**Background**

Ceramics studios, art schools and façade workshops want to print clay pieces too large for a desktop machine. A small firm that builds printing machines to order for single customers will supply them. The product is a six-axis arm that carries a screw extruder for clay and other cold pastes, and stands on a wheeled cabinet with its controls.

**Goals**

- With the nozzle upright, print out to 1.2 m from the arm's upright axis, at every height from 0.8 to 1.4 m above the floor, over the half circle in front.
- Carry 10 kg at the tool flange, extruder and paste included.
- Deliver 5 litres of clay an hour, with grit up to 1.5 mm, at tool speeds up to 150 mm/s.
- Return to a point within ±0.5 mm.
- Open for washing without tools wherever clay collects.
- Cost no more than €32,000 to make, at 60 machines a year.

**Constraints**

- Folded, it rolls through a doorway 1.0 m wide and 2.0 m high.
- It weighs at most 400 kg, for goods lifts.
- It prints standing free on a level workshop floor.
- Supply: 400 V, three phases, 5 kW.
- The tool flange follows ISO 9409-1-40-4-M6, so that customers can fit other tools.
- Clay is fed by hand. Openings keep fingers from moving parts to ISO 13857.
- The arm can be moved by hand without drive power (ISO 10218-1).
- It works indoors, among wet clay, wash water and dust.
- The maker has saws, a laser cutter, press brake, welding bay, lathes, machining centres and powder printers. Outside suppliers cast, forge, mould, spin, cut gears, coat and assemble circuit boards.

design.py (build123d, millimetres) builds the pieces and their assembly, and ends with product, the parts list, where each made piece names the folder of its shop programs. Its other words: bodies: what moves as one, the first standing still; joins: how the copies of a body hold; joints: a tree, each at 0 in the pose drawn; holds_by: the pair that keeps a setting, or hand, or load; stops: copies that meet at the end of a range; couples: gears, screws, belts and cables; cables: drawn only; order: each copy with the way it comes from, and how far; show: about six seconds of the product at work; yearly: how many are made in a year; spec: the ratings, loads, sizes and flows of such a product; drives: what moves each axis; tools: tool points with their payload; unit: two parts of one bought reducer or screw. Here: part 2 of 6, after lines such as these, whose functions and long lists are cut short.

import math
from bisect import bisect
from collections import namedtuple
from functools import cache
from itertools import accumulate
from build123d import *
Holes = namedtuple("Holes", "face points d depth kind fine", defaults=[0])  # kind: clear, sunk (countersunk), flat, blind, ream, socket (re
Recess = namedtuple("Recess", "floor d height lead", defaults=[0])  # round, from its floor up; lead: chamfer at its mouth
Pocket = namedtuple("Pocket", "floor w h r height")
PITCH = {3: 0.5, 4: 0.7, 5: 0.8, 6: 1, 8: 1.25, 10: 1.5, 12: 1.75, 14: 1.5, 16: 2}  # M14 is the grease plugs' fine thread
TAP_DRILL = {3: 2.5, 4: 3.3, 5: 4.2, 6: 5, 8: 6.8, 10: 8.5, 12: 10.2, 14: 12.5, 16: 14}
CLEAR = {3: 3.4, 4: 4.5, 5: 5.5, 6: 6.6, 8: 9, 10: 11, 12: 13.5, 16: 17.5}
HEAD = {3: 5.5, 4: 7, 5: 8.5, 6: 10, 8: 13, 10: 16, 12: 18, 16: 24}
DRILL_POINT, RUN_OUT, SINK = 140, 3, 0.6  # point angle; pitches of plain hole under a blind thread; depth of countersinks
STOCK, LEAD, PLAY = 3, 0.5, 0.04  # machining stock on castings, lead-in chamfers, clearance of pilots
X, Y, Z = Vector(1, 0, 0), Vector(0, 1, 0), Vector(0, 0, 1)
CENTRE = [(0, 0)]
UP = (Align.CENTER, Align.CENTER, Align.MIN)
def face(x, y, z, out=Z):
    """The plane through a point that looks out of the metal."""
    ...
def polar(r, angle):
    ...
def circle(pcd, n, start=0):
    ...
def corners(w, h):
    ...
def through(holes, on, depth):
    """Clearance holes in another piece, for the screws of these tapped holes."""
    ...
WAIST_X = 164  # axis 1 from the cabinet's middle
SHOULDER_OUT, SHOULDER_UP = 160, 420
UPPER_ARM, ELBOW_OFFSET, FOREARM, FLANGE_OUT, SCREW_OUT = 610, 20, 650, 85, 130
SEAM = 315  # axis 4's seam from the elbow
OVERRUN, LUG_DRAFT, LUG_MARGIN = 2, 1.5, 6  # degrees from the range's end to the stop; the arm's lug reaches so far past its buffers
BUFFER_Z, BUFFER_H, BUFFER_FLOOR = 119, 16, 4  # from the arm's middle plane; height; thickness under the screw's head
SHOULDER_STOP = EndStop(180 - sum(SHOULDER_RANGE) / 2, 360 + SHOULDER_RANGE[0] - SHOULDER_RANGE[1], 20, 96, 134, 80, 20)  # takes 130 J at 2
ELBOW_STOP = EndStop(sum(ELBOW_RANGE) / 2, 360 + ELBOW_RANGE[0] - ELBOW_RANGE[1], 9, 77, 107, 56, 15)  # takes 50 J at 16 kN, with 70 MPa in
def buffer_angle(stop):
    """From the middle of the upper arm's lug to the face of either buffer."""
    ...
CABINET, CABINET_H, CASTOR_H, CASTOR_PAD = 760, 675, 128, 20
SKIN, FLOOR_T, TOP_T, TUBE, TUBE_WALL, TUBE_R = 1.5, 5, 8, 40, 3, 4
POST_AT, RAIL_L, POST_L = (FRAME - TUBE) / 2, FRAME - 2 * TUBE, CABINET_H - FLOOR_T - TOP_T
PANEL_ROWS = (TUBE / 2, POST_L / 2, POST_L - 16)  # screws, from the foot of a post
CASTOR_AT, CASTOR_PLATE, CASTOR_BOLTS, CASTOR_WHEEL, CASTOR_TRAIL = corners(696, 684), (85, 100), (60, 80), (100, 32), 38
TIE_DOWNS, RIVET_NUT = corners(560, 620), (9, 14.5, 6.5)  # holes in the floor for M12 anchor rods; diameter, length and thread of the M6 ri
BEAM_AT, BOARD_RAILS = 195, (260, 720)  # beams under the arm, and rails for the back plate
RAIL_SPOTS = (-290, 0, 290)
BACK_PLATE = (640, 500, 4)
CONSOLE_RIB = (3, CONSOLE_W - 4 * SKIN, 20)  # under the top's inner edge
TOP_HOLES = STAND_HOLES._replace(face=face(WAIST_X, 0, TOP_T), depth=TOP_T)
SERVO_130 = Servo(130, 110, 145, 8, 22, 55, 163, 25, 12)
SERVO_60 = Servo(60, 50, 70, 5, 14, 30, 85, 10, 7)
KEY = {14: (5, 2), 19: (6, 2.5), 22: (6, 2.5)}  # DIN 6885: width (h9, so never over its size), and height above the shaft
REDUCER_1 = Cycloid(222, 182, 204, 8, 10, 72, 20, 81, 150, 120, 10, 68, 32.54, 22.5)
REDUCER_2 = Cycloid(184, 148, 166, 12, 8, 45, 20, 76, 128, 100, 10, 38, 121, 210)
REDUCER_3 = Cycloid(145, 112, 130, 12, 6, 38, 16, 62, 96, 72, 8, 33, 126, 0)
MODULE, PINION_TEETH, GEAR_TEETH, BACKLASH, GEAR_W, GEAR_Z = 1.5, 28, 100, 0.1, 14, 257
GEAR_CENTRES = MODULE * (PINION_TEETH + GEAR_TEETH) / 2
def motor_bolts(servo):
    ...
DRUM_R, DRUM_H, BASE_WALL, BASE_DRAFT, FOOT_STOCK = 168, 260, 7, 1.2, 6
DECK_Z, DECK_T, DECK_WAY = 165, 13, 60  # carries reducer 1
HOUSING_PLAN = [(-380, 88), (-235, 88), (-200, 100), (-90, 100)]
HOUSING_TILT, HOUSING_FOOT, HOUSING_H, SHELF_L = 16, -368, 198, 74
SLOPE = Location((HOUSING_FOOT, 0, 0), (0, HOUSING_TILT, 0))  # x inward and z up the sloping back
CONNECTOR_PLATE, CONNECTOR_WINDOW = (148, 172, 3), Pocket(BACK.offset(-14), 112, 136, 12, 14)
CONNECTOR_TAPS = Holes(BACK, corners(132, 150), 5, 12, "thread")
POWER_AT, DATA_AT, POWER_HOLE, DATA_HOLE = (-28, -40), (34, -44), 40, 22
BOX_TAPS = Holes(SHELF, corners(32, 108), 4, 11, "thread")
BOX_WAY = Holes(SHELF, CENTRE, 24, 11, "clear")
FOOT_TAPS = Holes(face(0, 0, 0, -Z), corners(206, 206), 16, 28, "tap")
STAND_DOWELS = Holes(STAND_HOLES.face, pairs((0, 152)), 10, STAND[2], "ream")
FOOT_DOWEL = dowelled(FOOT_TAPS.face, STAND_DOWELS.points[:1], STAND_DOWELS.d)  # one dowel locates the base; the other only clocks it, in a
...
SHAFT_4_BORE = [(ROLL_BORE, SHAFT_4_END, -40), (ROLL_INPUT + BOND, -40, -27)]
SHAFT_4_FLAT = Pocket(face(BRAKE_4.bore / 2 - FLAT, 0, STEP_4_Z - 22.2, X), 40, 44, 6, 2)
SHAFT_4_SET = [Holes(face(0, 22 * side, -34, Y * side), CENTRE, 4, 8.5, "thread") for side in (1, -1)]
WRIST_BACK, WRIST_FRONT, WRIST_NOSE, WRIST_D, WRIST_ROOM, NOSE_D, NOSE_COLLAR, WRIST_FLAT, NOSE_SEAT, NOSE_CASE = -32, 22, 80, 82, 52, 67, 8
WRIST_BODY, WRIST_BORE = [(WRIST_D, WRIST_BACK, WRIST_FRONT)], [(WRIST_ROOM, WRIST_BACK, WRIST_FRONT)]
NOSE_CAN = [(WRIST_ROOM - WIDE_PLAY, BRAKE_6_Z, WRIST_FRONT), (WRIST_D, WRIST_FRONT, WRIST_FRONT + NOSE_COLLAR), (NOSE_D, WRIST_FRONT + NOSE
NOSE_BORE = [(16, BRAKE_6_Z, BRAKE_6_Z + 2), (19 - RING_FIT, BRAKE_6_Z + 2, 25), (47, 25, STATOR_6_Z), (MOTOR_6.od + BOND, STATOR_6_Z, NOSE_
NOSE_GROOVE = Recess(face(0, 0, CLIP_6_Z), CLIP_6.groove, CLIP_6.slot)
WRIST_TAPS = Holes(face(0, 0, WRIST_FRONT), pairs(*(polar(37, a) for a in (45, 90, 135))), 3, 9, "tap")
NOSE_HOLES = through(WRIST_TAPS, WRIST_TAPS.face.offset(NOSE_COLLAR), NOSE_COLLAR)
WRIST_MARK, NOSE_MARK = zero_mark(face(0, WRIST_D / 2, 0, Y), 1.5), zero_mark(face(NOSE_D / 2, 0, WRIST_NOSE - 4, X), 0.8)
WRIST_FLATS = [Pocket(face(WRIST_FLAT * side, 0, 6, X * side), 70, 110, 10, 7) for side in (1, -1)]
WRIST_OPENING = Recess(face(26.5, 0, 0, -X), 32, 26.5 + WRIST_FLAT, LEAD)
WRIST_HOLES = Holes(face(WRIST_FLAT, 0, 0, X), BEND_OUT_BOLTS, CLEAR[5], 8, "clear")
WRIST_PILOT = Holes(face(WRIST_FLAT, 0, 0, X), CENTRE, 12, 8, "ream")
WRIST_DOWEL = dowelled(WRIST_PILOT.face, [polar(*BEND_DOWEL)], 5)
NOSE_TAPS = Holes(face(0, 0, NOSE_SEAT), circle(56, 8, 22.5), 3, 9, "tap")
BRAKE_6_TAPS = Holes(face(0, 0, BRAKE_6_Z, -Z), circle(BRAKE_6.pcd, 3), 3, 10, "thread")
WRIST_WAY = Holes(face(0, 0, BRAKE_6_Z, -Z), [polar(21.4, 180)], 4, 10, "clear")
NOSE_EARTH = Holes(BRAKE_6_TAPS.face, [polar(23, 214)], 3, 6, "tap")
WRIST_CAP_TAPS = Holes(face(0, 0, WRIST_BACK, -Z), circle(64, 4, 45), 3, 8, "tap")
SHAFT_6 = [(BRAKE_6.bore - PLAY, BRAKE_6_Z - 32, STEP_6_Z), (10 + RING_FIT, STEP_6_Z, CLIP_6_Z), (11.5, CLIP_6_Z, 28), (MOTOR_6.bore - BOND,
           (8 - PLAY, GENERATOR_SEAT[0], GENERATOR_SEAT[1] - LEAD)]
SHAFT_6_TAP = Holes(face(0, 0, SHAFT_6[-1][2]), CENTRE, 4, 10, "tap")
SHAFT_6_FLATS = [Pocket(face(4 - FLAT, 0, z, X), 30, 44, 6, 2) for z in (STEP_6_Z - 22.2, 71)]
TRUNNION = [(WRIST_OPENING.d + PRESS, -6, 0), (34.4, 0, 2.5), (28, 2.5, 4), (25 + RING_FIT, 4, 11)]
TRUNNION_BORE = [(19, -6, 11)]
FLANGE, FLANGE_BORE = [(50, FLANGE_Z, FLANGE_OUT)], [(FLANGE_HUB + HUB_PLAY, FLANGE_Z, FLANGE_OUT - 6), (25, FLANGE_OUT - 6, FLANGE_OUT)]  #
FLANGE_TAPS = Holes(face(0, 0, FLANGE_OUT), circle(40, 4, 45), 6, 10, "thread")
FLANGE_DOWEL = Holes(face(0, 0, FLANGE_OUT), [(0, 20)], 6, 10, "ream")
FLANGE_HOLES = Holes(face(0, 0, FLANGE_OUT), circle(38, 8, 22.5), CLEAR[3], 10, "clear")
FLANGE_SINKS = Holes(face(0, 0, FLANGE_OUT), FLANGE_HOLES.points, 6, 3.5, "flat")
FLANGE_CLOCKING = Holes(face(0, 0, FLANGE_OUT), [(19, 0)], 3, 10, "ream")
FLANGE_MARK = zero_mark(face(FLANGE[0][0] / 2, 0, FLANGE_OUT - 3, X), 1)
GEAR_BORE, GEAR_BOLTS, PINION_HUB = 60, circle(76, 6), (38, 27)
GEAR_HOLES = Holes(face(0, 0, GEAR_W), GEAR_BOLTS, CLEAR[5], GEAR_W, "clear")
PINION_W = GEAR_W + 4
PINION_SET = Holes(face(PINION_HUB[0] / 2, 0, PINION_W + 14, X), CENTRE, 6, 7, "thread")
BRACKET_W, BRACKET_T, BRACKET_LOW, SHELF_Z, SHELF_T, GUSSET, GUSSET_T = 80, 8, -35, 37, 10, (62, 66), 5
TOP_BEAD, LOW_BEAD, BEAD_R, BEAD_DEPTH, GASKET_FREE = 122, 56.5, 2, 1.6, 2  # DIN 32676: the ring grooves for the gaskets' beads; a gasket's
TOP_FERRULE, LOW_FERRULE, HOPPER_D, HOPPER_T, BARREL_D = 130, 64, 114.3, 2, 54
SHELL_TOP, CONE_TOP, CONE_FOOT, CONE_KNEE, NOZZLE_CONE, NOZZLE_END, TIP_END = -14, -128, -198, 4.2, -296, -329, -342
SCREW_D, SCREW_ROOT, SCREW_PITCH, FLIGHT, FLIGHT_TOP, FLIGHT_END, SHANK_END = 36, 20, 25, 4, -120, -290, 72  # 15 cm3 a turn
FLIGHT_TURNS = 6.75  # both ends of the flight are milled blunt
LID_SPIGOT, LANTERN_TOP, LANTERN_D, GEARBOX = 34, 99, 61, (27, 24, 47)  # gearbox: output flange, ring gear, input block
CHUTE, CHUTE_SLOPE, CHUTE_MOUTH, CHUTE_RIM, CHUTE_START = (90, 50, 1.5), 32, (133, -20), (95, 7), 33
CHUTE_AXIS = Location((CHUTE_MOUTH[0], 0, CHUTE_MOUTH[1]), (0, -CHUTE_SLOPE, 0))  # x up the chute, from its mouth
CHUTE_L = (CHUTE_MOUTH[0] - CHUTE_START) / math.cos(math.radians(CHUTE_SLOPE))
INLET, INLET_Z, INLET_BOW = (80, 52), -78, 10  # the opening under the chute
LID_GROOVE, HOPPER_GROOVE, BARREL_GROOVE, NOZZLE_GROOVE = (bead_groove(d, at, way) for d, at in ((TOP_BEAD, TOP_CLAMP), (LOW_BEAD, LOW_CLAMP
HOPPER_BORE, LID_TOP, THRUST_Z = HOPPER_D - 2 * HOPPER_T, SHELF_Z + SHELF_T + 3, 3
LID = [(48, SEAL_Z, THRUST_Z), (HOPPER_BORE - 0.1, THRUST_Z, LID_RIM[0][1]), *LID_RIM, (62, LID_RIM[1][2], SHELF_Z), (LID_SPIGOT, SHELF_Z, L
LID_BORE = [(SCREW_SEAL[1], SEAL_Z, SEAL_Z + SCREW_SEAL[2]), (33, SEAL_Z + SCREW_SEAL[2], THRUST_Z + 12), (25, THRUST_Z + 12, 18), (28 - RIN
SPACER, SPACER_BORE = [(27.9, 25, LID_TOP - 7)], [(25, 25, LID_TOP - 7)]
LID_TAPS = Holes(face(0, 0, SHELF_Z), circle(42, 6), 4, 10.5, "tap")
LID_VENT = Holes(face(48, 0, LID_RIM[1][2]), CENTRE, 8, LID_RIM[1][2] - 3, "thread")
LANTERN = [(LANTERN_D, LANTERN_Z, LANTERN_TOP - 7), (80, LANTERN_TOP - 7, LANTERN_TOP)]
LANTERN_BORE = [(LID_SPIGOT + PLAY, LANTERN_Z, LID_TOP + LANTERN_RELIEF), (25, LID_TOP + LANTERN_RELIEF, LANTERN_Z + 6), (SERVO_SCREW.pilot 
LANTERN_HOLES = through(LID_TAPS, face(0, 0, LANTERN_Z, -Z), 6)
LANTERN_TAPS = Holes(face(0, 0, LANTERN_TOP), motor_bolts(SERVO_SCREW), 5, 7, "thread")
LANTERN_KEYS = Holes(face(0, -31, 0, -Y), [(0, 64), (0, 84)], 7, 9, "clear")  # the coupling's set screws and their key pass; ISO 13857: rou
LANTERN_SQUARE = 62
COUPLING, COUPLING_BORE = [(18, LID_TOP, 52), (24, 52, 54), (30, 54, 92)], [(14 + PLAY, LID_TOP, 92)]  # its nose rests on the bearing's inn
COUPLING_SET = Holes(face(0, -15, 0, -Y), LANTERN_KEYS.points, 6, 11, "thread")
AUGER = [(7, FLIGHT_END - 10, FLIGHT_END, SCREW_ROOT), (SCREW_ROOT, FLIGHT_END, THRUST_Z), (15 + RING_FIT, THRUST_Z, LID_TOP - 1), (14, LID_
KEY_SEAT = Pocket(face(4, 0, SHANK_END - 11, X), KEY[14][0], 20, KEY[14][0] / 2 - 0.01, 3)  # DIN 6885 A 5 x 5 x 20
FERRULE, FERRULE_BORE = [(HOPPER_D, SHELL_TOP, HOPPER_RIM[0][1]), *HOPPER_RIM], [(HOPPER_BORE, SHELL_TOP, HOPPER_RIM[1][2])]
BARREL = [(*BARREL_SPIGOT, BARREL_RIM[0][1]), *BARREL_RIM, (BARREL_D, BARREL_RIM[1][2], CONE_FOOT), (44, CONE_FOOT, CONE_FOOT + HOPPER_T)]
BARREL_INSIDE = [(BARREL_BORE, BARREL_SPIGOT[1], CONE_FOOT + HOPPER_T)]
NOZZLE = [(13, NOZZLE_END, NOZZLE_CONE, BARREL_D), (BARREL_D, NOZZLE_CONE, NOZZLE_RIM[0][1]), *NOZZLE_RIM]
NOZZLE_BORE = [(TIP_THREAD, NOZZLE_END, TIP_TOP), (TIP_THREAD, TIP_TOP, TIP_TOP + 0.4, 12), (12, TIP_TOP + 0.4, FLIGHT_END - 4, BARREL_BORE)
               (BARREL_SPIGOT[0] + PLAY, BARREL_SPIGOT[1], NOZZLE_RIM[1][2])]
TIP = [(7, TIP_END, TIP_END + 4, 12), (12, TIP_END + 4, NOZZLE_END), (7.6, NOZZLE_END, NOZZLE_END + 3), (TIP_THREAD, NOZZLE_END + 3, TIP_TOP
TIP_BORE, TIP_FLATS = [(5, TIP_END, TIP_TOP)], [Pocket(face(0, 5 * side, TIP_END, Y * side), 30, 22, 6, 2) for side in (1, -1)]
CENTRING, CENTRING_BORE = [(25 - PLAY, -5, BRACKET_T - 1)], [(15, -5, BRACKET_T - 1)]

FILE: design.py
# ---------------------------------------------------------------- Electrics on the back plate: size, and places from its middle
UNITS = {"Large drive": ((80, 160, 170), [(-270, 110), (-180, 110)]), "Small drive": ((44, 160, 150), [(-105 + 52 * k, 110) for k in range(5)]),
         "Braking resistor": ((40, 160, 30), [(175, 110)]), "Mains filter": ((50, 160, 60), [(260, 110)]), "Controller": ((200, 100, 70), [(-210, -55)]),
         "Power supply": ((120, 100, 60), [(-30, -55)]), "Brake battery": ((100, 100, 70), [(110, -55)])}
DIN_RAIL, DIN_Y, DIN_SCREWS = (460, 35, 7.5), -168, [(-215, 0), (215, 0)]  # EN 60715 top-hat rail
MODULES = {"Breaker": ((54, 80, 70), [165]), "Contactor": ((45, 76, 85), [100, 48]), "Safety relay": ((45, 80, 110), [-4]), "Brake relay": ((18, 80, 85), [-38, -58]),
           "Branch breaker": ((18, 80, 70), [-78]), "Terminal row": ((110, 50, 45), [-146])}
UNIT_SCREWS = [(x, y + side * (size[1] / 2 + 6)) for size, spots in UNITS.values() for x, y in spots for side in (1, -1)]
BACK_PLATE_TAPS = Holes(face(0, 0, BACK_PLATE[2]), UNIT_SCREWS + [(x, DIN_Y) for x, _ in DIN_SCREWS], 4, BACK_PLATE[2], "thread")
BACK_PLATE_BOLTS = [(x, z - sum(BOARD_RAILS) / 2) for x in RAIL_SPOTS[::2] for z in BOARD_RAILS]
POST_HOLES = [Holes(on, [(0, z) for z in PANEL_ROWS], RIVET_NUT[0], TUBE_WALL, "sunk") for on in (face(0, -TUBE / 2, 0, -Y), face(TUBE / 2, 0, 0, X))]
RAIL_HOLES = Holes(face(0, -TUBE / 2, 0, -Y), [(x, 0) for x in RAIL_SPOTS], RIVET_NUT[0], TUBE_WALL, "sunk")
PAD_TAPS = Holes(face(0, 0, 0, -Z), corners(*CASTOR_BOLTS), 8, CASTOR_PAD, "thread")
STOP_TAPS = Holes(face(0, -STOP[1] / 2, 12, -Y), STOP_HOLES.points, 8, 13, "tap")
STOP_NOTCH = Pocket(face(2, -STOP[1] / 2 + 8, STOP[2] - 10, -Y), 28, 44, 6, 8)
SLIT_X, RELIEF_W, STOP_LEAD = STOP_NOTCH.floor.origin.X - (STOP_NOTCH.w - STOP_SLIT) / 2, 20, 1
STOP_RELIEFS = [Pocket(face(SLIT_X, side * (STOP_NECK + RELIEF_W) / 2, (STOP_FOOT + STOP[2] - STOP_HEAD) / 2, X), RELIEF_W, STOP[2] - STOP_HEAD - STOP_FOOT, 6, STOP[0] / 2 - SLIT_X) for side in (-1, 1)]
MOTOR_PLATE_TAPS = Holes(face(0, 0, MOTOR_PLATE[2]), motor_bolts(SERVO_60), 5, MOTOR_PLATE[2], "thread")
BRACKET_FITS = [Holes(face(0, 0, BRACKET_T), CENTRE, 25, BRACKET_T, "ream"), Holes(face(0, 0, BRACKET_T), FLANGE_DOWEL.points, 6, BRACKET_T, "ream")]


# ================================================================ Ways of building
def outline(points, at=Plane.XY):
    return at * Face(Wire.make_polygon([Vector(*p) for p in points]))


def spun(profile, at=Plane.XY):
    """The solid of a profile of (radius, height) about the plane's z."""
    return at * Solid.revolve(outline(profile, Plane.XZ), 360, Axis.Z)


def turned(profile, at=Plane.XY, mode=Mode.ADD):
    revolve(at * outline(profile, Plane.XZ), Axis(at.origin, at.z_dir), mode=mode)


def steps(*rows, bore=()):
    """A profile from steps of (diameter, from, to), outside and inside, each listed upward; a fourth figure ends a cone."""
    def side(rows):
        return [p for d, a, b, *end in rows for p in ((d / 2, a), ((end[0] if end else d) / 2, b))]
    points = side(rows) + (side(bore) or [(0, rows[0][1]), (0, rows[-1][2])])[::-1]
    return [p for k, p in enumerate(points) if p != points[k - 1]]


def broken(profile, size=LEAD):
    """The profile with a chamfer on each square outside corner."""
    out = []
    for a, b, c in zip([profile[-1], *profile], profile, [*profile[1:], profile[0]]):
        back, on = Vector(*a) - Vector(*b), Vector(*c) - Vector(*b)
        square = b[0] > 0 and on.normalized().cross(back.normalized()).Z > 0.999 and min(back.length, on.length) > 2.2 * size
        out += [(b[0] + size * v.X, b[1] + size * v.Y) for v in (back.normalized(), on.normalized())] if square else [b]
    return out


def drilled_depth(holes):
    return holes.depth + RUN_OUT * PITCH[holes.d] if holes.kind == "tap" else holes.depth


def cut(*features):
    """Takes holes, recesses and pockets out of the piece that is being built."""
    for f in features:
        if isinstance(f, Pocket):
            with BuildSketch(f.floor) as sketch:
                RectangleRounded(f.w, f.h, f.r)
            extrude(sketch.sketch, f.height, mode=Mode.SUBTRACT)
        elif isinstance(f, Recess):
            mouth = [(f.d, f.height - f.lead, f.height, f.d + 2 * f.lead), (f.d + 2 * f.lead, f.height, f.height + 0.2)] if f.lead else []
            turned(steps((f.d, 0, f.height - f.lead), *mouth), f.floor, Mode.SUBTRACT)
        else:
            profile = steps((f.d, -f.depth, 0))
            if f.kind == "sunk":
                profile = steps((f.d, -f.depth, -SINK), (f.d, -SINK, 0, f.d + 2 * SINK))
            if f.kind in ("blind", "socket"):
                profile = [(0, -f.depth - f.d / 2 / math.tan(math.radians(DRILL_POINT / 2))), *profile[:2], (0, 0)]
            if f.kind == "tap":
                r, deep = TAP_DRILL[f.d] / 2, drilled_depth(f)
                profile = [(0, -deep - r / math.tan(math.radians(DRILL_POINT / 2))), (r, -deep), (r, -f.depth), *profile[:2], (0, 0)]
            add([at * spun(profile) for at in places(f)], mode=Mode.SUBTRACT)


def places(holes, lift=0, on=Location()):
    """Where the screws of a set of holes stand, so far above its face."""
    return [on * holes.face.location * Pos(x, y, lift) for x, y in holes.points]


def threads(*sets):
    """The tapped holes of a piece, as product lists them."""
    return [{"male": False, "d": h.d, "pitch": h.fine or PITCH[h.d], "from": a.position, "to": b.position}
            for h in sets if isinstance(h, Holes) and h.kind in ("tap", "thread") for a, b in zip(places(h), places(h, -h.depth))]


def boss(at, d, height, draft=2):
    """A round boss that narrows from the plane outward."""
    turned(steps((d + 2 * height * math.tan(math.radians(draft)), 0, height, d)), at)


def section(x, y0, y1, z0, z1, n, mid, slope):
    """The outline across X at x: y0 to y1 wide at height mid, z0 to z1 high. n: 2 an ellipse, 6 nearly square. Both halves lean in from mid by slope."""
    y, half, edges = (y0 + y1) / 2, (y1 - y0) / 2, []
    for high, power in zip((z1 - mid, z0 - mid), n):
        lean = min(slope * abs(high), 0.6 * half)
        turns = [k * math.pi / 400 for k in range(401)]
        rise = [abs(math.sin(t)) ** (2 / power) if 0 < k < 400 else 0 for k, t in enumerate(turns)]
        fine = [Vector(x, y + (half - lean * r) * math.copysign(abs(math.cos(t)) ** (2 / power), math.cos(t)), mid + high * r) for t, r in zip(turns, rise)]
        run = [0, *accumulate((b - a).length for a, b in zip(fine, fine[1:]))]
        spots = [(bisect(run, s := run[-1] * k / 12) - 1, s) for k in range(1, 12)]
        points = [fine[0], *(fine[i] + (fine[i + 1] - fine[i]) * ((s - run[i]) / (run[i + 1] - run[i])) for i, s in spots), fine[-1]]
        ways = [Vector(0, -lean, way * high).normalized() * (run[-1] / 12) for way in (1, -1)]
        edges.append(Edge.make_spline(points, ways, parameters=list(range(13)), scale=False))
    return Wire(edges)


def barrel(row, depth):
    """Rows that close an end round about z."""
    x, y0, y1, z0, z1, n, mid = row
    y, out = (y0 + y1) / 2, []
    for f in (0.12, 0.2, 0.3, 0.4, 0.5, 0.6, 0.7, 0.8, 0.87, 0.93, 0.97, 0.99, 1):
        fz = 1 - (1 - f) ** 4 * 1.3
        out.append((x + depth * (1 - math.sqrt(1 - f * f)), y + (y0 - y) * f, y + (y1 - y) * f, mid + (z0 - mid) * fz, mid + (z1 - mid) * fz, n, mid))
    return out


def even(rows):
    """Rows at even steps, on curves that pass through the given ones and never overshoot them."""
    flat = [(*r[:5], *(r[5] if isinstance(r[5], tuple) else (r[5], r[5])), r[6]) for r in rows]
    gaps = [math.hypot(b[0] - a[0], max(abs(v - u) for u, v in zip(a[1:5], b[1:5]))) for a, b in zip(flat, flat[1:])]
    rates = [[(v - u) / h for u, v in zip(a, b)] for a, b, h in zip(flat, flat[1:], gaps)]
    slopes = [rates[0], *([2 * p * q / (p + q) if p * q > 0 else 0 for p, q in zip(a, b)] for a, b in zip(rates, rates[1:])), rates[-1]]
    out, count = [], min(max(round(sum(gaps) / 15), 20), 40)
    for i in range(count):
        s, k = i * sum(gaps) / (count - 1), 0
        while k < len(gaps) - 1 and s > gaps[k]:
            s, k = s - gaps[k], k + 1
        t, h = s / gaps[k], gaps[k]
        r = [(1 + 2 * t) * (1 - t) ** 2 * a + t * (1 - t) ** 2 * h * p + t * t * (3 - 2 * t) * b + t * t * (t - 1) * h * q for a, b, p, q in zip(flat[k], flat[k + 1], slopes[k], slopes[k + 1])]
        out.append((*r[:5], (r[5], r[6]), r[7]))
    return out


def body(rows, wall=0, start=0, end=0, at=Plane.XY, draft=1.5):
    """A smooth solid along X through rows (x, y0, y1, z0, z1, n, mid); start and end are the radii of round ends. With wall: the room inside it."""
    if wall:
        def lean(k, i):
            a, b = rows[max(k - 1, 0)], rows[min(k + 1, len(rows) - 1)]
            return math.hypot(1, (b[i] - a[i]) / (b[0] - a[0]))
        rows = [(r[0], *(r[i] + wall * lean(k, i) * (1 if i % 2 else -1) for i in range(1, 5)), *r[5:]) for k, r in enumerate(rows)]
    if start:
        rows = barrel((rows[0][0] + wall, *rows[0][1:]), start - wall) + rows[1:]
    if end:
        rows = rows[:-1] + barrel((rows[-1][0] - wall, *rows[-1][1:]), wall - end)[::-1]
    rows = even(rows)
    near = [(rows[max(k - 1, 0)], rows[min(k + 1, len(rows) - 1)]) for k in range(len(rows))]
    steep = [min(math.hypot(1, max(abs(b[1] - a[1]), abs(b[2] - a[2])) / (b[0] - a[0])), 4) for a, b in near]
    return Solid.make_loft([at * section(*r, math.tan(math.radians(draft)) * s) for r, s in zip(rows, steep)])


def drawn(parting, w, h, depth):
    """A block with draft, so deep on both sides of a parting plane."""
    rims = [parting.offset(way * depth) * Wire.make_rect(*(v - abs(way) * 2 * depth * math.tan(math.radians(1.5)) for v in (w, h))) for way in (-1, 0, 1)]
    return Solid.make_loft(rims, ruled=True)


def block(x0, x1, y0, y1, z0, z1):
    return Solid.make_box(x1 - x0, y1 - y0, z1 - z0, Plane((x0, y0, z0)))


# ================================================================ Castings: each has its outside and its cored room as cast, and is then machined
def drafted(radius, z):
    return radius - z * math.tan(math.radians(BASE_DRAFT))


def stop_lug(inner, outer, half, inset, foot, on):
    """A lug with draft about +x, from its foot to the buffers' far edge. At their middle its flanks lie so far inside the radii at half an angle each way."""
    grow = abs(BUFFER_Z - foot) * math.tan(math.radians(LUG_DRAFT))
    apex = (inset - grow) / math.sin(math.radians(half))
    with BuildPart() as lug:
        with BuildSketch():
            Circle(outer + grow)
            Circle(inner - grow, mode=Mode.SUBTRACT)
            add(outline([(apex + x, y) for x, y in ((0, 0), polar(2 * outer, -half), polar(2 * outer, half))]), mode=Mode.INTERSECT)
            fillet([v for v in vertices() if abs(v.Y) > 1], 4)
        extrude(amount=abs(BUFFER_Z - foot) + BUFFER_H / 2, taper=LUG_DRAFT)
    return on * Pos(0, 0, foot) * Rot(180 * (foot > BUFFER_Z), 0, 0) * lug.part


def fixed_lug(stop, on=Location()):
    return stop_lug(stop.inner, stop.outer, stop.half, 0, stop.foot, on * Rot(0, 0, stop.middle))


def connector_housing(wall, bottom):
    """The base's rear housing, or with a wall the room in it."""
    with BuildPart() as housing:
        with BuildSketch(Plane.XY.offset(bottom)):
            plan = [(x, y - wall) for x, y in HOUSING_PLAN]
            add(outline(plan[::-1] + [(x, -y) for x, y in plan]))
            fillet([v for v in vertices() if -300 < v.X < -100], 40)
        extrude(amount=220, taper=BASE_DRAFT)
        inset = wall + 4 if wall else -STOCK
        side = [(SLOPE * Pos(x, 0, z)).position for x, z in ((inset, -30), (inset, HOUSING_H - inset), (SHELF_L + wall, HOUSING_H - inset))]
        with BuildSketch(Plane.XZ):
            add(outline([(-80, -30), (-80, 194 - wall), (-232 + wall, 186 - wall), *((p.X, p.Z) for p in side[::-1])]))
        extrude(amount=120, both=True, mode=Mode.INTERSECT)
    return housing.part


def stop_boss(x, start, end):
    """The boss of the waist stop, narrowing from one height to another."""
    with BuildPart() as pad:
        with BuildSketch(face(x, 0, start)):
            RectangleRounded(*STOP_BOSS, 6)
        extrude(amount=end - start, taper=2)
    return pad.part


@cache
def base_outside():
    with BuildPart() as base:
        top = DRUM_H + STOCK
        turned(steps((2 * drafted(DRUM_R, -FOOT_STOCK), -FOOT_STOCK, top, 2 * drafted(DRUM_R, top))))
        add(connector_housing(0, -FOOT_STOCK))
        fillet([e for e in base.edges() if e.geom_type != GeomType.CIRCLE and abs(math.hypot((e @ 0.5).X, (e @ 0.5).Y) - drafted(DRUM_R, (e @ 0.5).Z)) < 0.1 and (e @ 0.5).X < 0 and abs(e.center().Y) > 50], 25)
        add(stop_boss(STOP_X + 26, 166, STOP_BOSS_Z[1]))
        inner = DRUM_R - BASE_WALL
        turned(steps((2 * inner - 20, DECK_Z + STOCK, DECK_Z + 8, 2 * inner - 12), (2 * inner - 12, DECK_Z + 8, top, 2 * inner - 7)), mode=Mode.SUBTRACT)
    return base.part


@cache
def base_room():
    with BuildPart() as room:
        inner, roof = DRUM_R - BASE_WALL, DECK_Z - DECK_T - 2
        turned(steps((2 * drafted(inner, -FOOT_STOCK), -FOOT_STOCK, roof, 2 * drafted(inner, roof))))
        fillet(room.edges().sort_by(Axis.Z)[-1], 6)
        add(connector_housing(BASE_WALL, -FOOT_STOCK) - block(-170, 0, -120, 120, roof - 8, 240) - stop_boss(STOP_X + 12, STOP_Z, STOP_BOSS_Z[0]))
        turned(steps((DECK_WAY, roof - 1, DECK_Z + STOCK)))
        for x, y in FOOT_TAPS.points:  # bosses for the four bolts
            turned(steps((34, -FOOT_STOCK, 44, 37), (37, 44, 70, 8)), face(x, y, 0), Mode.SUBTRACT)
        for x, y in STAND_DOWELS.points:
            turned(steps((26, -FOOT_STOCK, 22, 28), (28, 22, 40, 8)), face(x, y, 0), Mode.SUBTRACT)
        turned(steps((24, 46 - DRAIN_PORT.origin.Y, 2)), DRAIN_PORT, Mode.SUBTRACT)  # rib of the grease way
    return room.part


def make_base():
    with BuildPart() as base:
        add(base_outside())
        add(base_room(), mode=Mode.SUBTRACT)
        split(bisect_by=Plane.XY, keep=Keep.TOP)
        split(bisect_by=Plane.XY.offset(DRUM_H), keep=Keep.BOTTOM)
        cut(*BASE_FACES, DECK_SEAT, DECK_HOLES, DECK_DOWEL, DECK_GREASE, DECK_SPOTS, TOOLING_HOLES, *DRAINS, FOOT_TAPS, FOOT_DOWEL, FOOT_SLOT, STOP_SEAT)
        cut(CONNECTOR_WINDOW, CONNECTOR_TAPS, BOX_TAPS, BOX_WAY, *BASE_SIDE, *BASE_FAR.values())
    return base.part


UPRIGHT_PLANE = Plane((0, 0, 0), x_dir=Z, z_dir=Y)
RING = face(SHOULDER_OUT, 0, SHOULDER_UP, Y)


@cache
def turret_outside():
    with BuildPart() as turret:
        with BuildSketch(Plane(RING.origin, x_dir=X, z_dir=Z)):
            add(outline([(0, RING_NEAR), (RING_R - 3, RING_NEAR), (RING_R, 0), (RING_R - 1, RING_FAR), (0, RING_FAR)]))
            fillet([v for v in vertices() if v.X > 0 and v.Y < -1], 5)
            fillet([v for v in vertices() if v.X > 0 and v.Y > 1], 5)
        revolve(axis=Axis(RING.origin, Y))
        add(body(UPRIGHT, at=UPRIGHT_PLANE) & drawn(face(80, 0, UPRIGHT[0][0] + 150.5, Y), 500, 300, 110))
        low = TURRET_SEAT - STOCK
        disc = spun(steps((2 * DISC_R, DISC_Z - 10, DISC_RIM - 3), (2 * DISC_R, DISC_RIM - 3, DISC_RIM + 27, 2 * DISC_R - 60))) & drawn(face(0, 0, DISC_Z + 93, Y), 400, 200, 170)
        for side in (1, -1):  # the top falls away from the parting
            disc &= spun([(0, low), (200, low), (200, DISC_RIM - 3), (0, DISC_RIM + 24)], face(0, 22 * side, 0))
        add(disc)
        turned(steps((2 * SKIRT_R, low, TURRET_SEAT + 1), (2 * SKIRT_R, TURRET_SEAT + 1, COLLAR_Z, 2 * COLLAR_R), (2 * COLLAR_R, COLLAR_Z, DISC_Z)))
        with BuildSketch(Plane.XZ):  # the finger that meets the waist stop
            add(outline(FINGER))
            fillet([v for v in vertices() if v.X > 170], 9)
        extrude(amount=FINGER_W / 2, both=True, taper=3)
        with BuildSketch(face(0, 10, (MOTOR_1_Z + DISC_Z) / 2 + 5, Y)):  # pad of motor 1
            RectangleRounded(140, MOTOR_1_Z - DISC_Z + 4, 5)
        extrude(amount=GEAR_CENTRES + 54, taper=1.2)
        add(spun(steps((66, -46, STOCK + 2)), OUTLET) & drawn(face(OUTLET_X - STOCK + 50, 0, OUTLET_Z, Y), 100, 80, 27))
        boss(face(EYE_X, 0, EYE_Z - 14), 26, 14 + STOCK)
        add(fixed_lug(SHOULDER_STOP, Pos(RING.origin) * Rot(90, 0, 0)))
        for at in places(TURRET_STUDS) + places(CLIP_STUD):
            boss(Plane(at).offset(-48), 14, 48 + 2)
    return turret.part


@cache
def turret_room():
    with BuildPart() as room:
        add(body(UPRIGHT, TURRET_WALL, at=UPRIGHT_PLANE) & block(-120, 150, -120, 40, DISC_TOP, 470))
        turned(steps((2 * RING_R - 6, -120, 40)), RING, Mode.SUBTRACT)
        seat, wall = RING_FRONT.origin.Y - STOCK, MOTOR_2_Y - 19
        turned(steps((REDUCER_2.flange - 1, RING_NEAR, seat, REDUCER_2.flange - 3), (REDUCER_2.body - 5, seat, wall - 2, REDUCER_2.body - 7), (34, wall - 2, MOTOR_2_Y + STOCK),
                     (190, MOTOR_2_Y + STOCK, RING_FAR, 196)), RING)
        turned(steps((30, 85, 140)), Plane(RING.origin, z_dir=(-1, 0, -0.6)).shift_origin(RING.origin))  # cable way to motor 2
        low = TURRET_SEAT - STOCK
        turned(steps((REDUCER_1.body - 6, low, TURRET_SEAT + 8), (154, TURRET_SEAT + 8, TURRET_SEAT + 37), (46, TURRET_SEAT + 37, DISC_TOP + 4, 38)))
        turned(steps((38, -44, STOCK)), OUTLET)
    return room.part


def make_turret():
    with BuildPart() as turret:
        add(turret_outside())
        add(turret_room(), mode=Mode.SUBTRACT)
        rim, *below = TURRET_BELOW.values()
        turned(steps((rim.d, 0, rim.height), bore=[(2 * COLLAR_R + 2, 0, rim.height)]), rim.floor, Mode.SUBTRACT)
        cut(*below, *TURRET_ABOVE.values(), *TURRET_NEAR.values(), *TURRET_FAR.values(), *TURRET_BACK.values(), TURRET_MARK)
    return turret.part


def dish(at, radius, nose=None):
    """The outline of a dish in the upper arm; nose: radius and place of a second circle that it is drawn out to."""
    with BuildSketch(at) as sketch:
        Circle(radius)
        if nose:
            lean = math.degrees(math.acos((radius - nose[0]) / nose[1]))
            (x0, y0), (x1, y1) = polar(radius, lean), polar(nose[0], lean)
            add(outline([(x0, -y0), (x1 + nose[1], -y1), (x1 + nose[1], y1), (x0, y0)]))
            with Locations((nose[1], 0)):
                Circle(nose[0])
    return sketch.sketch


@cache
def upper_arm_outside():
    with BuildPart() as arm:
        add(body(ARM_ROWS, start=-ARM_ROWS[0][0], end=ARM_ROWS[-1][0] - UPPER_ARM))
        add(body(SCOOP_ROWS), mode=Mode.SUBTRACT)
        turned(steps((2 * ELBOW_DISH + 22, 160, 188, 2 * ELBOW_DISH + 20), (2 * ELBOW_DISH + 20, 188, 194, 2 * ELBOW_DISH + 10)), face(UPPER_ARM, 0, 0))
        for x, reducer in ((0, REDUCER_2), (UPPER_ARM, REDUCER_3)):
            boss(face(x, 0, ARM_PARTING - 4, -Z), reducer.hub + 20, ARM_PARTING - 4 - ARM_BOSS + STOCK, 5)
        for stop, on in ARM_LUGS:
            add(stop_lug(stop.inner - LUG_MARGIN, stop.outer + LUG_MARGIN, buffer_angle(stop), stop.buffer, ARM_BACK + 5, on))
        for x, y in CLAMP_POINTS:
            boss(Plane((x, y, CLAMP_Z - 22), x_dir=Y, z_dir=Z), 15, 22 + STOCK)
        floor = ARM_FLOOR + STOCK
        extrude(dish(face(0, 0, floor), SHOULDER_DISH[0], SHOULDER_DISH[1:]), 80, taper=-DISH_DRAFT, mode=Mode.SUBTRACT)
        extrude(dish(face(UPPER_ARM, 0, floor), ELBOW_DISH), 60, taper=-DISH_DRAFT, mode=Mode.SUBTRACT)
    return arm.part


@cache
def upper_arm_room():
    with BuildPart() as room:
        add(body(ARM_ROOM_ROWS))
        for x in CORE_HOLES:
            boss(face(x, 0, ARM_PARTING, -Z), CORE_HOLE_D, 40, 3)
    return room.part


def make_upper_arm():
    with BuildPart() as arm:
        add(upper_arm_outside())
        add(upper_arm_room(), mode=Mode.SUBTRACT)
        cut(*ARM_INSIDE.values(), *ARM_OUTSIDE.values(), *BUFFER_TAPS)
    return arm.part


@cache
def elbow_outside():
    with BuildPart() as elbow:
        add(body(ELBOW_ROWS, start=-ELBOW_ROWS[0][0]))
        turned(steps((2 * POT_R, 20, POT_TOP - 3, 2 * POT_R - 4), (2 * POT_R - 4, POT_TOP - 3, POT_TOP, 2 * POT_R - 7)))
        add(fixed_lug(ELBOW_STOP))
        boss(face(0, 0, -30, -Z), 2 * HATCH_R + 26, -HATCH_Z - 30 + STOCK)
        with BuildSketch():  # the tail
            add(outline(ELBOW_TAIL))
            fillet(vertices().sort_by(Axis.X)[0], 6)
        extrude(amount=16, both=True, taper=4)
        with BuildSketch():  # the lug under the elbow
            with Locations((ELBOW_LUG[0], ELBOW_LUG[1] + 18)):
                SlotCenterToCenter(36, 36, rotation=80)
        extrude(amount=40, both=True, taper=3)
        for x, y in ELBOW_PADS:  # pads for a user's fittings
            boss(face(x, y - 7, 0, Y), 22, 11, 10)
        for at in places(ELBOW_NEAR["clamp"]):
            boss(Plane(at).offset(-63), 15, 63 + STOCK)
        boss(face(*ELBOW_ENTRY).offset(-46), ENTRY_D + 12, 46 + STOCK)
    return elbow.part


@cache
def elbow_room():
    with BuildPart() as room:
        add(body(ELBOW_ROWS, ELBOW_WALL, start=-ELBOW_ROWS[0][0]) & block(-100, ROLL_SEAT - 20, -100, 100, -80, 80))
        turned(steps((2 * POT_R - 8, MOTOR_3_Z - STOCK, 80)), mode=Mode.SUBTRACT)
        turned(steps((2 * HATCH_R + 24, -80, HATCH_Z + 14)), mode=Mode.SUBTRACT)
        turned(steps((2 * HATCH_R, HATCH_Z - STOCK, -30), (28, -30, MOTOR_3_Z + 14), (REDUCER_3.body - 7, MOTOR_3_Z + 14, POT_TOP, REDUCER_3.body - 5)))
        turned(steps((CAN_D - 4, ROLL_SEAT - 25, ROLL_SEAT + STOCK), (ROLL_FLANGE - 6, ROLL_SEAT + STOCK, SEAM + STOCK)), face(0, ELBOW_OFFSET, 0, X))
    return room.part


def make_elbow_housing():
    with BuildPart() as elbow:
        add(elbow_outside())
        add(elbow_room(), mode=Mode.SUBTRACT)
        cut(*ELBOW_NEAR.values(), *ELBOW_FAR.values(), *ELBOW_FRONT.values(), *ELBOW_MARKS)
    return elbow.part


@cache
def forearm_skin(wall=0):
    return body(FOREARM_ROWS, wall, end=FOREARM_ROWS[-1][0] - FOREARM)

@cache
def forearm_outside():
    with BuildPart() as forearm:
        add(forearm_skin())
        for x, way in ((NEAR_COVER_X, 1), (FAR_COVER_X, -1)):
            step = [(x + STOCK + 1, way * (CHEEK + STOCK)), (720, way * (CHEEK + STOCK)), (720, way * 90), (x + 1, way * 90)]
            extrude(outline(step, Plane.XZ), 70, both=True, mode=Mode.SUBTRACT)
        boss(face(*FOREARM_PAD), 30, 16, 10)
    return forearm.part


def fork_core():
    return drawn(face(THROAT + 75, 0, 0), 140, 130, GAP - STOCK)


@cache
def forearm_room():
    with BuildPart() as room:
        add(forearm_skin(FOREARM_WALL) & block(ROLL_FACE + REAR_WALL + STOCK, THROAT - 10, -70, 70, -80, 80))
        for x, way in ((NEAR_COVER_X, 1), (FAR_COVER_X, -1)):
            add(block(x - FOREARM_WALL, THROAT, -70, 70, *sorted((way * GAP, way * 90))), mode=Mode.SUBTRACT)
        with BuildSketch(face(WINDOW_X, 0, 0)):
            RectangleRounded(*WINDOW)
        extrude(amount=CHEEK + STOCK, both=True)
        turned(steps((28, SEAM - STOCK, ROLL_FACE + 20), (20, ROLL_FACE + 20, THROAT - 20), (THROAT_HOLE, THROAT - 20, THROAT + 10)), face(0, 0, 0, X))
        add(fork_core())
    return room.part


def make_forearm():
    with BuildPart() as forearm:
        add(forearm_outside())
        add(forearm_room(), mode=Mode.SUBTRACT)
        cut(*FOREARM_NEAR.values(), *FOREARM_FAR.values(), FOREARM_FORK, *FOREARM_REAR.values(), BACK_FACE, *FOREARM_MARKS)
    return forearm.part


# ================================================================ Covers and clamps, printed in nylon powder
def forearm_cover(outside, inside, start, screws):
    way = screws.face.z_dir.Z
    whole = outside & block(start + 0.4, 720, -70, 70, *sorted((way * CHEEK, way * 100)))
    with BuildPart() as room:
        add(inside & block(start + 3, 720, -70, 70, *sorted((way * (CHEEK - 3), way * 100))))
        with Locations(*places(screws, -6)):
            Cylinder(5.8, 58, align=UP, mode=Mode.SUBTRACT)
    with BuildPart() as cover:
        add(whole)
        add(room.part, mode=Mode.SUBTRACT)
        cut(through(screws, screws.face.offset(BOX_WALL), BOX_WALL), Holes(screws.face.offset(52), screws.points, 7.8, 52 - BOX_WALL, "flat"))
    return cover.part


def make_cable_cover():
    return forearm_cover(forearm_skin(), forearm_skin(COVER_WALL), NEAR_COVER_X, FOREARM_NEAR["cover"])


def make_belt_cover():
    outside, inside = (body(BELT_COVER_ROWS, wall, end=BELT_COVER_ROWS[-1][0] - FOREARM) for wall in (0, COVER_WALL))
    return forearm_cover(outside, inside, FAR_COVER_X, FOREARM_FAR["cover"])


def dish_cap(span, radius, nose=None):
    grow = (CAP_Z - ARM_FLOOR - STOCK) * math.tan(math.radians(DISH_DRAFT)) - 1
    with BuildPart() as cap:
        extrude(dish(face(0, 0, CAP_Z), radius + grow, nose and (nose[0] + grow, nose[1])), CAP_T)
        for x, y in circle(span, 2):
            turned(steps((12, ARM_FLOOR, CAP_Z), (28, CAP_Z, CAP_Z + CAP_T), (28, CAP_Z + CAP_T, CAP_Z + 9, 22)), face(x, y, 0))
        cut(Holes(face(0, 0, CAP_Z + 9), circle(span, 2), CLEAR[5], 40, "clear"), Holes(face(0, 0, CAP_Z + 9), circle(span, 2), 10, 5, "flat"))
    return cap.part


def make_shoulder_cap():
    return dish_cap(CAP_SPANS[0], SHOULDER_DISH[0], SHOULDER_DISH[1:])


def make_elbow_cap():
    return dish_cap(CAP_SPANS[1], ELBOW_DISH)


def make_conduit_clamp():
    """One of a clamp's two like halves; the conduit runs along x."""
    with BuildPart() as clamp:
        with BuildSketch():
            SlotCenterToCenter(CLAMP_SPAN - 12, CLAMP_W, rotation=90)
        extrude(amount=CLAMP_EAR)
        turned(steps((CONDUIT + 2 * BOX_WALL, -CLAMP_W / 2, CLAMP_W / 2)), Plane.YZ)
        turned(steps(*conduit_ribs(CLAMP_W)), Plane.YZ, Mode.SUBTRACT)
        split(bisect_by=Plane.XY, keep=Keep.TOP)
        cut(through(ELBOW_NEAR["clamp"], face(0, 0, CLAMP_EAR), CLAMP_EAR))
    return clamp.part


SHELF_SCREWS = Holes(face(0, CLAMP_SPAN / 2 + 14, -18, Y), [(-32, 0), (13, 0)], TAPPING_PILOT, 10, "flat")


def make_clamp_bracket():
    """It stands on the elbow clamp's upper ear; its two screws take the integrator's cable ties."""
    top = SHELF_SCREWS.face.origin.Y
    with BuildPart() as bracket:
        add([block(-CLAMP_W / 2, CLAMP_W / 2, CLAMP_SPAN / 2 - 6, top, CLAMP_EAR, CLAMP_EAR + BOX_WALL), block(-40, 18, top - 4, top, -24, CLAMP_EAR + BOX_WALL)])
        with Locations(*places(SHELF_SCREWS, -11)):
            Cylinder(3.8, 11, align=UP)
        cut(SHELF_SCREWS, Holes(face(0, CLAMP_SPAN / 2, CLAMP_EAR + BOX_WALL), CENTRE, CLEAR[5], BOX_WALL, "clear"))
    return bracket.part


def make_motor_hatch():
    with BuildPart() as hatch:
        turned(steps((2 * HATCH_R + 26, 0, BOX_WALL), (2 * HATCH_R + 4, BOX_WALL, 28, 2 * HATCH_R - 6)))
        fillet(hatch.edges().sort_by(Axis.Z)[-1], 14)
        turned(steps((2 * HATCH_R - 2, 0, 14, 2 * HATCH_R - 8), (2 * HATCH_R - 8, 14, 25, 2 * HATCH_R - 28)), mode=Mode.SUBTRACT)
        cut(through(ELBOW_FAR["hatch"], face(0, 0, BOX_WALL), BOX_WALL))
    return hatch.part


def make_wrist_cap():
    with BuildPart() as cap:
        turned(steps((WRIST_D, 0, BOX_WALL), (54, BOX_WALL, 6, 44)))
        Box(2 * WRIST_FLAT, WRIST_D + 2, 20, mode=Mode.INTERSECT)
        cut(through(WRIST_CAP_TAPS, face(0, 0, BOX_WALL), BOX_WALL))
    return cap.part


def make_harness_hood():
    with BuildPart() as hood:
        with BuildSketch():
            SlotCenterToCenter(54, 14, rotation=90)
        extrude(amount=4)
        for wall, mode in ((0, Mode.ADD), (2.5, Mode.SUBTRACT)):
            with BuildSketch(Plane.YZ.offset(-36)):
                with Locations((0, 19)):
                    RectangleRounded(44 - 2 * wall, 38 - 2 * wall, 8 - wall)
            extrude(amount=66, mode=mode)
        cut(through(TURRET_BACK["taps"], face(0, 0, 4), 4), Holes(face(0, 0, 12), CENTRE, 38, 12, "clear"))
    return hood.part


def make_box_tray():
    with BuildPart() as tray:
        with BuildSketch():
            RectangleRounded(*BOX[:2], 4)
        extrude(amount=BOX[2])
        cut(Pocket(face(0, 0, BOX_WALL), BOX[0] - 2 * BOX_WALL, BOX[1] - 2 * BOX_WALL, 2, BOX[2]))
        for points, top in ((BOARD_HOLES, BOARD_Z), (BOX_POSTS, BOX[2])):
            with Locations(*points):
                Cylinder(3.8, top, align=UP)
            cut(Holes(face(0, 0, top), points, TAPPING_PILOT, 9.5, "flat"))
        cut(through(BOX_TAPS, face(0, 0, BOX_WALL), BOX_WALL), Holes(face(0, 0, BOX_WALL), CENTRE, BOX_WAY.d, BOX_WALL, "clear"))
    return tray.part


def make_box_lid():
    with BuildPart() as lid:
        extrude(outline(BOX_LID, Plane.XZ), BOX[1] / 2 + 2, both=True)
        fillet(lid.edges().group_by(Axis.Z)[-1], 4)
        (back, low), (front, _), (nose, top), _ = BOX_LID
        room = [(-BOX[0] / 2 + BOX_WALL, low), (front - BOX_WALL, low), (nose - 2.5, top - BOX_WALL), (back + BOX_WALL, top - BOX_WALL), (back + BOX_WALL, low + BOX_WALL), (-BOX[0] / 2 + BOX_WALL, low + BOX_WALL)]
        extrude(outline(room, Plane.XZ), BOX[1] / 2 - BOX_WALL, both=True, mode=Mode.SUBTRACT)
        with Locations(*((x, y, low) for x, y in BOX_POSTS)):
            Cylinder(5.2, top - low - 1, align=UP)
        cut(Holes(face(0, 0, top), BOX_POSTS, 6.8, top - low - 2.5, "flat"), Holes(face(0, 0, top), BOX_POSTS, 3.3, top - low, "clear"))
        cut(Holes(TOOL_OUTLET, CENTRE, DATA_HOLE + 0.3, BOX_WALL, "clear"))
        x, wide, deep = BOX_SEAM
        with BuildSketch(Plane.YZ.offset(x)):
            Rectangle(2 * BOX[1], 4 * top)
            RectangleRounded(BOX[1] + 4 - 2 * deep, 2 * (top - deep), 4 - deep, mode=Mode.SUBTRACT)
        extrude(amount=wide, mode=Mode.SUBTRACT)
    return lid.part


def make_brake_board():
    with BuildPart() as board:
        with BuildSketch():
            RectangleRounded(*BOARD[:2], 2)
            with Locations(*BOARD_HOLES):
                Circle(1.6, mode=Mode.SUBTRACT)
        extrude(amount=BOARD[2])
    return board.part


# ================================================================ Turned and milled pieces
def lathe_piece(outside, bore=(), *features, edge=LEAD):
    with BuildPart() as piece:
        turned(broken(steps(*outside, bore=bore), edge))
        cut(*features)
    return piece.part


def ferrule_piece(outside, bore, groove, *features, edge=LEAD):
    with BuildPart() as piece:
        turned(broken(steps(*outside, bore=bore), edge))
        with Locations((0, 0, groove[1])):
            Torus(groove[0] / 2, BEAD_R, mode=Mode.SUBTRACT)
        cut(*features)
    return piece.part


def spur_outline(teeth):
    """Involute teeth at 20 degrees, the first on +x."""
    pitch_r, involute = MODULE * teeth / 2, lambda a: math.tan(a) - a
    base_r, root_r, tip_r = pitch_r * math.cos(math.radians(20)), pitch_r - 1.25 * MODULE, pitch_r + MODULE
    half = (math.pi * MODULE - 2 * BACKLASH) / 4 / pitch_r + involute(math.radians(20))
    flank = [(r, math.degrees(half - involute(math.acos(min(base_r / r, 1))))) for r in (root_r, pitch_r - 0.1 * MODULE, tip_r)]
    edges = []
    for k in range(teeth):
        at = 360 * k / teeth
        rise, fall = [polar(r, at - a) for r, a in flank], [polar(r, at + a) for r, a in flank[::-1]]
        edges += [Edge.make_three_point_arc(*rise), Edge.make_line(rise[-1], fall[0]), Edge.make_three_point_arc(*fall), Edge.make_line(fall[-1], polar(root_r, at + 360 / teeth - flank[0][1]))]
    return Face(Wire(edges))


def make_centre_gear():
    with BuildPart() as gear:
        extrude(spur_outline(GEAR_TEETH), GEAR_W, dir=Z)
        cut(Recess(face(0, 0, 0), GEAR_BORE + PLAY, GEAR_W, LEAD), GEAR_HOLES)
    return gear.part


def keyway(shaft, z0, z1, play=0):
    width, high = KEY[shaft]
    add(block(0, shaft / 2 + high + 0.3, -(width + play) / 2, (width + play) / 2, z0, z1), mode=Mode.SUBTRACT)


def keyed_bore(shaft, z0, z1, play=0):
    turned(steps((shaft + play, z0, z1)), mode=Mode.SUBTRACT)
    keyway(shaft, z0, z1, play)


def make_waist_pinion():
    with BuildPart() as pinion:
        extrude(spur_outline(PINION_TEETH), PINION_W, dir=Z)
        turned(steps((PINION_HUB[0], PINION_W, PINION_W + PINION_HUB[1])))
        keyed_bore(SERVO_130.shaft, 0, PINION_W + PINION_HUB[1], PLAY)
        cut(PINION_SET)
    return pinion.part


def make_waist_stop():
    with BuildPart() as stop:
        Box(*STOP, align=UP)
        chamfer(stop.edges().filter_by(Axis.X).group_by(Axis.Z)[0], STOP_LEAD)
        with BuildSketch(Plane.XZ):  # the slit that frees the tongue
            SlotCenterPoint((SLIT_X, STOP[2]), (SLIT_X, STOP_FOOT), STOP_SLIT)
        extrude(amount=STOP[1] / 2, both=True, mode=Mode.SUBTRACT)
        cut(STOP_NOTCH, *STOP_RELIEFS, STOP_TAPS)
    return stop.part


def make_roll_motor_can():
    return lathe_piece(CAN, CAN_BORE, CAN_GROOVE, CAN_HOLES, CAN_TAPS, CAN_WAY, CAN_EARTH)


def make_roll_shaft():
    return lathe_piece(SHAFT_4, SHAFT_4_BORE, SHAFT_4_FLAT, *SHAFT_4_SET)


def make_wrist_body():
    return lathe_piece(WRIST_BODY, WRIST_BORE, *WRIST_FLATS, WRIST_OPENING, WRIST_HOLES, WRIST_PILOT, WRIST_DOWEL, WRIST_TAPS, WRIST_CAP_TAPS, WRIST_MARK)


def make_flange_motor_can():
    return lathe_piece(NOSE_CAN, NOSE_BORE, NOSE_GROOVE, *WRIST_FLATS, NOSE_HOLES, NOSE_TAPS, BRAKE_6_TAPS, WRIST_WAY, NOSE_EARTH, NOSE_MARK)


def make_trunnion():
    return lathe_piece(TRUNNION, TRUNNION_BORE)


def make_flange_shaft():
    return lathe_piece(SHAFT_6, (), *SHAFT_6_FLATS, SHAFT_6_TAP)


def make_tool_flange():
    return lathe_piece(FLANGE, FLANGE_BORE, FLANGE_TAPS, FLANGE_DOWEL, FLANGE_HOLES, FLANGE_SINKS, FLANGE_CLOCKING, FLANGE_MARK)


def make_centring_ring():
    return lathe_piece(CENTRING, CENTRING_BORE)


def make_hopper_lid():
    return ferrule_piece(LID, LID_BORE, LID_GROOVE, LID_TAPS, LID_VENT)


def make_bearing_spacer():
    return lathe_piece(SPACER, SPACER_BORE, edge=0.3)


def make_lantern():
    with BuildPart() as lantern:
        turned(broken(steps(*LANTERN, bore=LANTERN_BORE)))
        Box(LANTERN_SQUARE, LANTERN_SQUARE, LANTERN_TOP, align=UP, mode=Mode.INTERSECT)
        cut(LANTERN_HOLES, LANTERN_TAPS, LANTERN_KEYS)
    return lantern.part


def make_coupling():
    with BuildPart() as coupling:
        turned(broken(steps(*COUPLING, bore=COUPLING_BORE)))
        keyway(14, LID_TOP, COUPLING[-1][2], PLAY)
        cut(COUPLING_SET)
    return coupling.part


def make_feed_screw():
    with BuildPart() as screw:
        turned(broken(steps(*AUGER)))
        thread = outline([(4, FLIGHT_END), (SCREW_D / 2, FLIGHT_END), (SCREW_D / 2, FLIGHT_END + FLIGHT), (4, FLIGHT_END + FLIGHT)], Plane.XZ)
        span = spun(steps((SCREW_D - 2 * LEAD, FLIGHT_END, FLIGHT_END + 2, SCREW_D + 3), (SCREW_D + 3, FLIGHT_END + 2, FLIGHT_TOP)))
        for k in range(math.ceil(FLIGHT_TURNS)):
            helix = Edge.make_helix(SCREW_PITCH, min(FLIGHT_TURNS - k, 1) * SCREW_PITCH, SCREW_D / 2, center=(0, 0, FLIGHT_END))
            add(Pos(0, 0, k * SCREW_PITCH) * Solid.sweep(thread, Wire([helix]), is_frenet=True) & span)
        cut(KEY_SEAT)
    return screw.part


def make_hopper_ferrule():
    return ferrule_piece(FERRULE, FERRULE_BORE, HOPPER_GROOVE, edge=0.3)


def inlet_window():
    """Seen along the chute's middle plane, its edges follow the chute's walls round the shell."""
    w, h = INLET[0] / 2, INLET[1] / 2
    with BuildSketch(face(CHUTE_START, 0, INLET_Z, X)) as window:
        with BuildLine():
            for y in (-h, h):
                ThreePointArc((-w, y), (0, y + INLET_BOW), (w, y))
            for x in (-w, w):
                Line((x, -h), (x, h))
        make_face()
        fillet(vertices(), 6)
    return window.sketch.face()


def make_hopper_shell():
    with BuildPart() as shell:
        turned(steps((HOPPER_D, CONE_TOP, SHELL_TOP), bore=[(HOPPER_BORE, CONE_TOP, SHELL_TOP)]))
        extrude(inlet_window(), HOPPER_D / 2, dir=X, mode=Mode.SUBTRACT)
    return shell.part


def cone_profile():
    """The hopper's cone, spun from a disc: the inside, then the outside, from the small end."""
    lean = math.atan2((HOPPER_D - BARREL_D) / 2, CONE_TOP - CONE_FOOT)
    foot, top = (BARREL_D / 2, CONE_FOOT), (HOPPER_D / 2, CONE_TOP - HOPPER_T * math.sin(lean))
    inside = [(foot[0] - HOPPER_T * math.tan(math.pi / 4 - lean / 2), foot[1] + HOPPER_T), (top[0] - HOPPER_T * math.cos(lean), CONE_TOP)]
    hole = BARREL[-1][0] / 2 + 0.1
    return [(hole, foot[1] + HOPPER_T), *inside], [(hole, foot[1]), foot, top]


def make_hopper_cone():
    inside, outside = cone_profile()
    with BuildPart() as cone:
        with BuildSketch(Plane.XZ):
            add(outline(outside + inside[::-1]))
            for knee, radius in ((inside[1], CONE_KNEE), (outside[1], CONE_KNEE + HOPPER_T)):
                fillet(vertices().sort_by_distance((*knee, 0))[0], radius)
        revolve(axis=Axis.Z)
    return cone.part


def make_barrel():
    return ferrule_piece(BARREL, BARREL_INSIDE, BARREL_GROOVE)


def make_nozzle_body():
    return ferrule_piece(NOZZLE, NOZZLE_BORE, NOZZLE_GROOVE)


def make_nozzle_tip():
    return lathe_piece(TIP, TIP_BORE, *TIP_FLATS)


# ================================================================ Sawn pieces
def box_tube(at, w, h, wall, r, length):
    with BuildSketch(at) as section:
        RectangleRounded(w, h, r)
        RectangleRounded(w - 2 * wall, h - 2 * wall, r - wall, mode=Mode.SUBTRACT)
    extrude(section.sketch, length)


def make_post():
    with BuildPart() as post:
        box_tube(Plane.XY, TUBE, TUBE, TUBE_WALL, TUBE_R, POST_L)
        cut(*POST_HOLES)
    return post.part


def make_rail():
    with BuildPart() as rail:
        box_tube(Plane.YZ.offset(-RAIL_L / 2), TUBE, TUBE, TUBE_WALL, TUBE_R, RAIL_L)
        cut(RAIL_HOLES)
    return rail.part


def make_console_rib():
    with BuildPart() as rib:
        Box(*CONSOLE_RIB)
    return rib.part


def make_chute():
    with BuildPart() as chute:
        box_tube(Plane.YZ.offset(-CHUTE_L - 40), *CHUTE, 3, CHUTE_L + 100)
        split(bisect_by=Plane(Rot(0, CHUTE_SLOPE, 0)), keep=Keep.BOTTOM)
        turned(steps((HOPPER_D, CONE_FOOT, 0)), Plane(CHUTE_AXIS.inverse()), Mode.SUBTRACT)
    return chute.part


def make_chute_rim():
    with BuildPart() as rim:
        box_tube(Plane.XY, CHUTE_RIM[0], CHUTE[0], CHUTE[2], 3, CHUTE_RIM[1])
    return rim.part


# ================================================================ Laser-cut pieces: a flat outline, then its drilled holes
def plate(flat, thickness, *features):
    with BuildPart() as piece:
        extrude(flat, thickness)
        cut(*features)
    return piece.part


def round_holes(points, d):
    with Locations(*points):
        Circle(d / 2, mode=Mode.SUBTRACT)


def top_plate_flat():
    with BuildSketch() as flat:
        RectangleRounded(CABINET, CABINET, 2)
        round_holes([(WAIST_X + x, y) for x, y in FOOT_TAPS.points], HEAD[16] + 6)
    return flat.sketch


def make_top_plate():
    return plate(top_plate_flat(), TOP_T, TOP_HOLES)
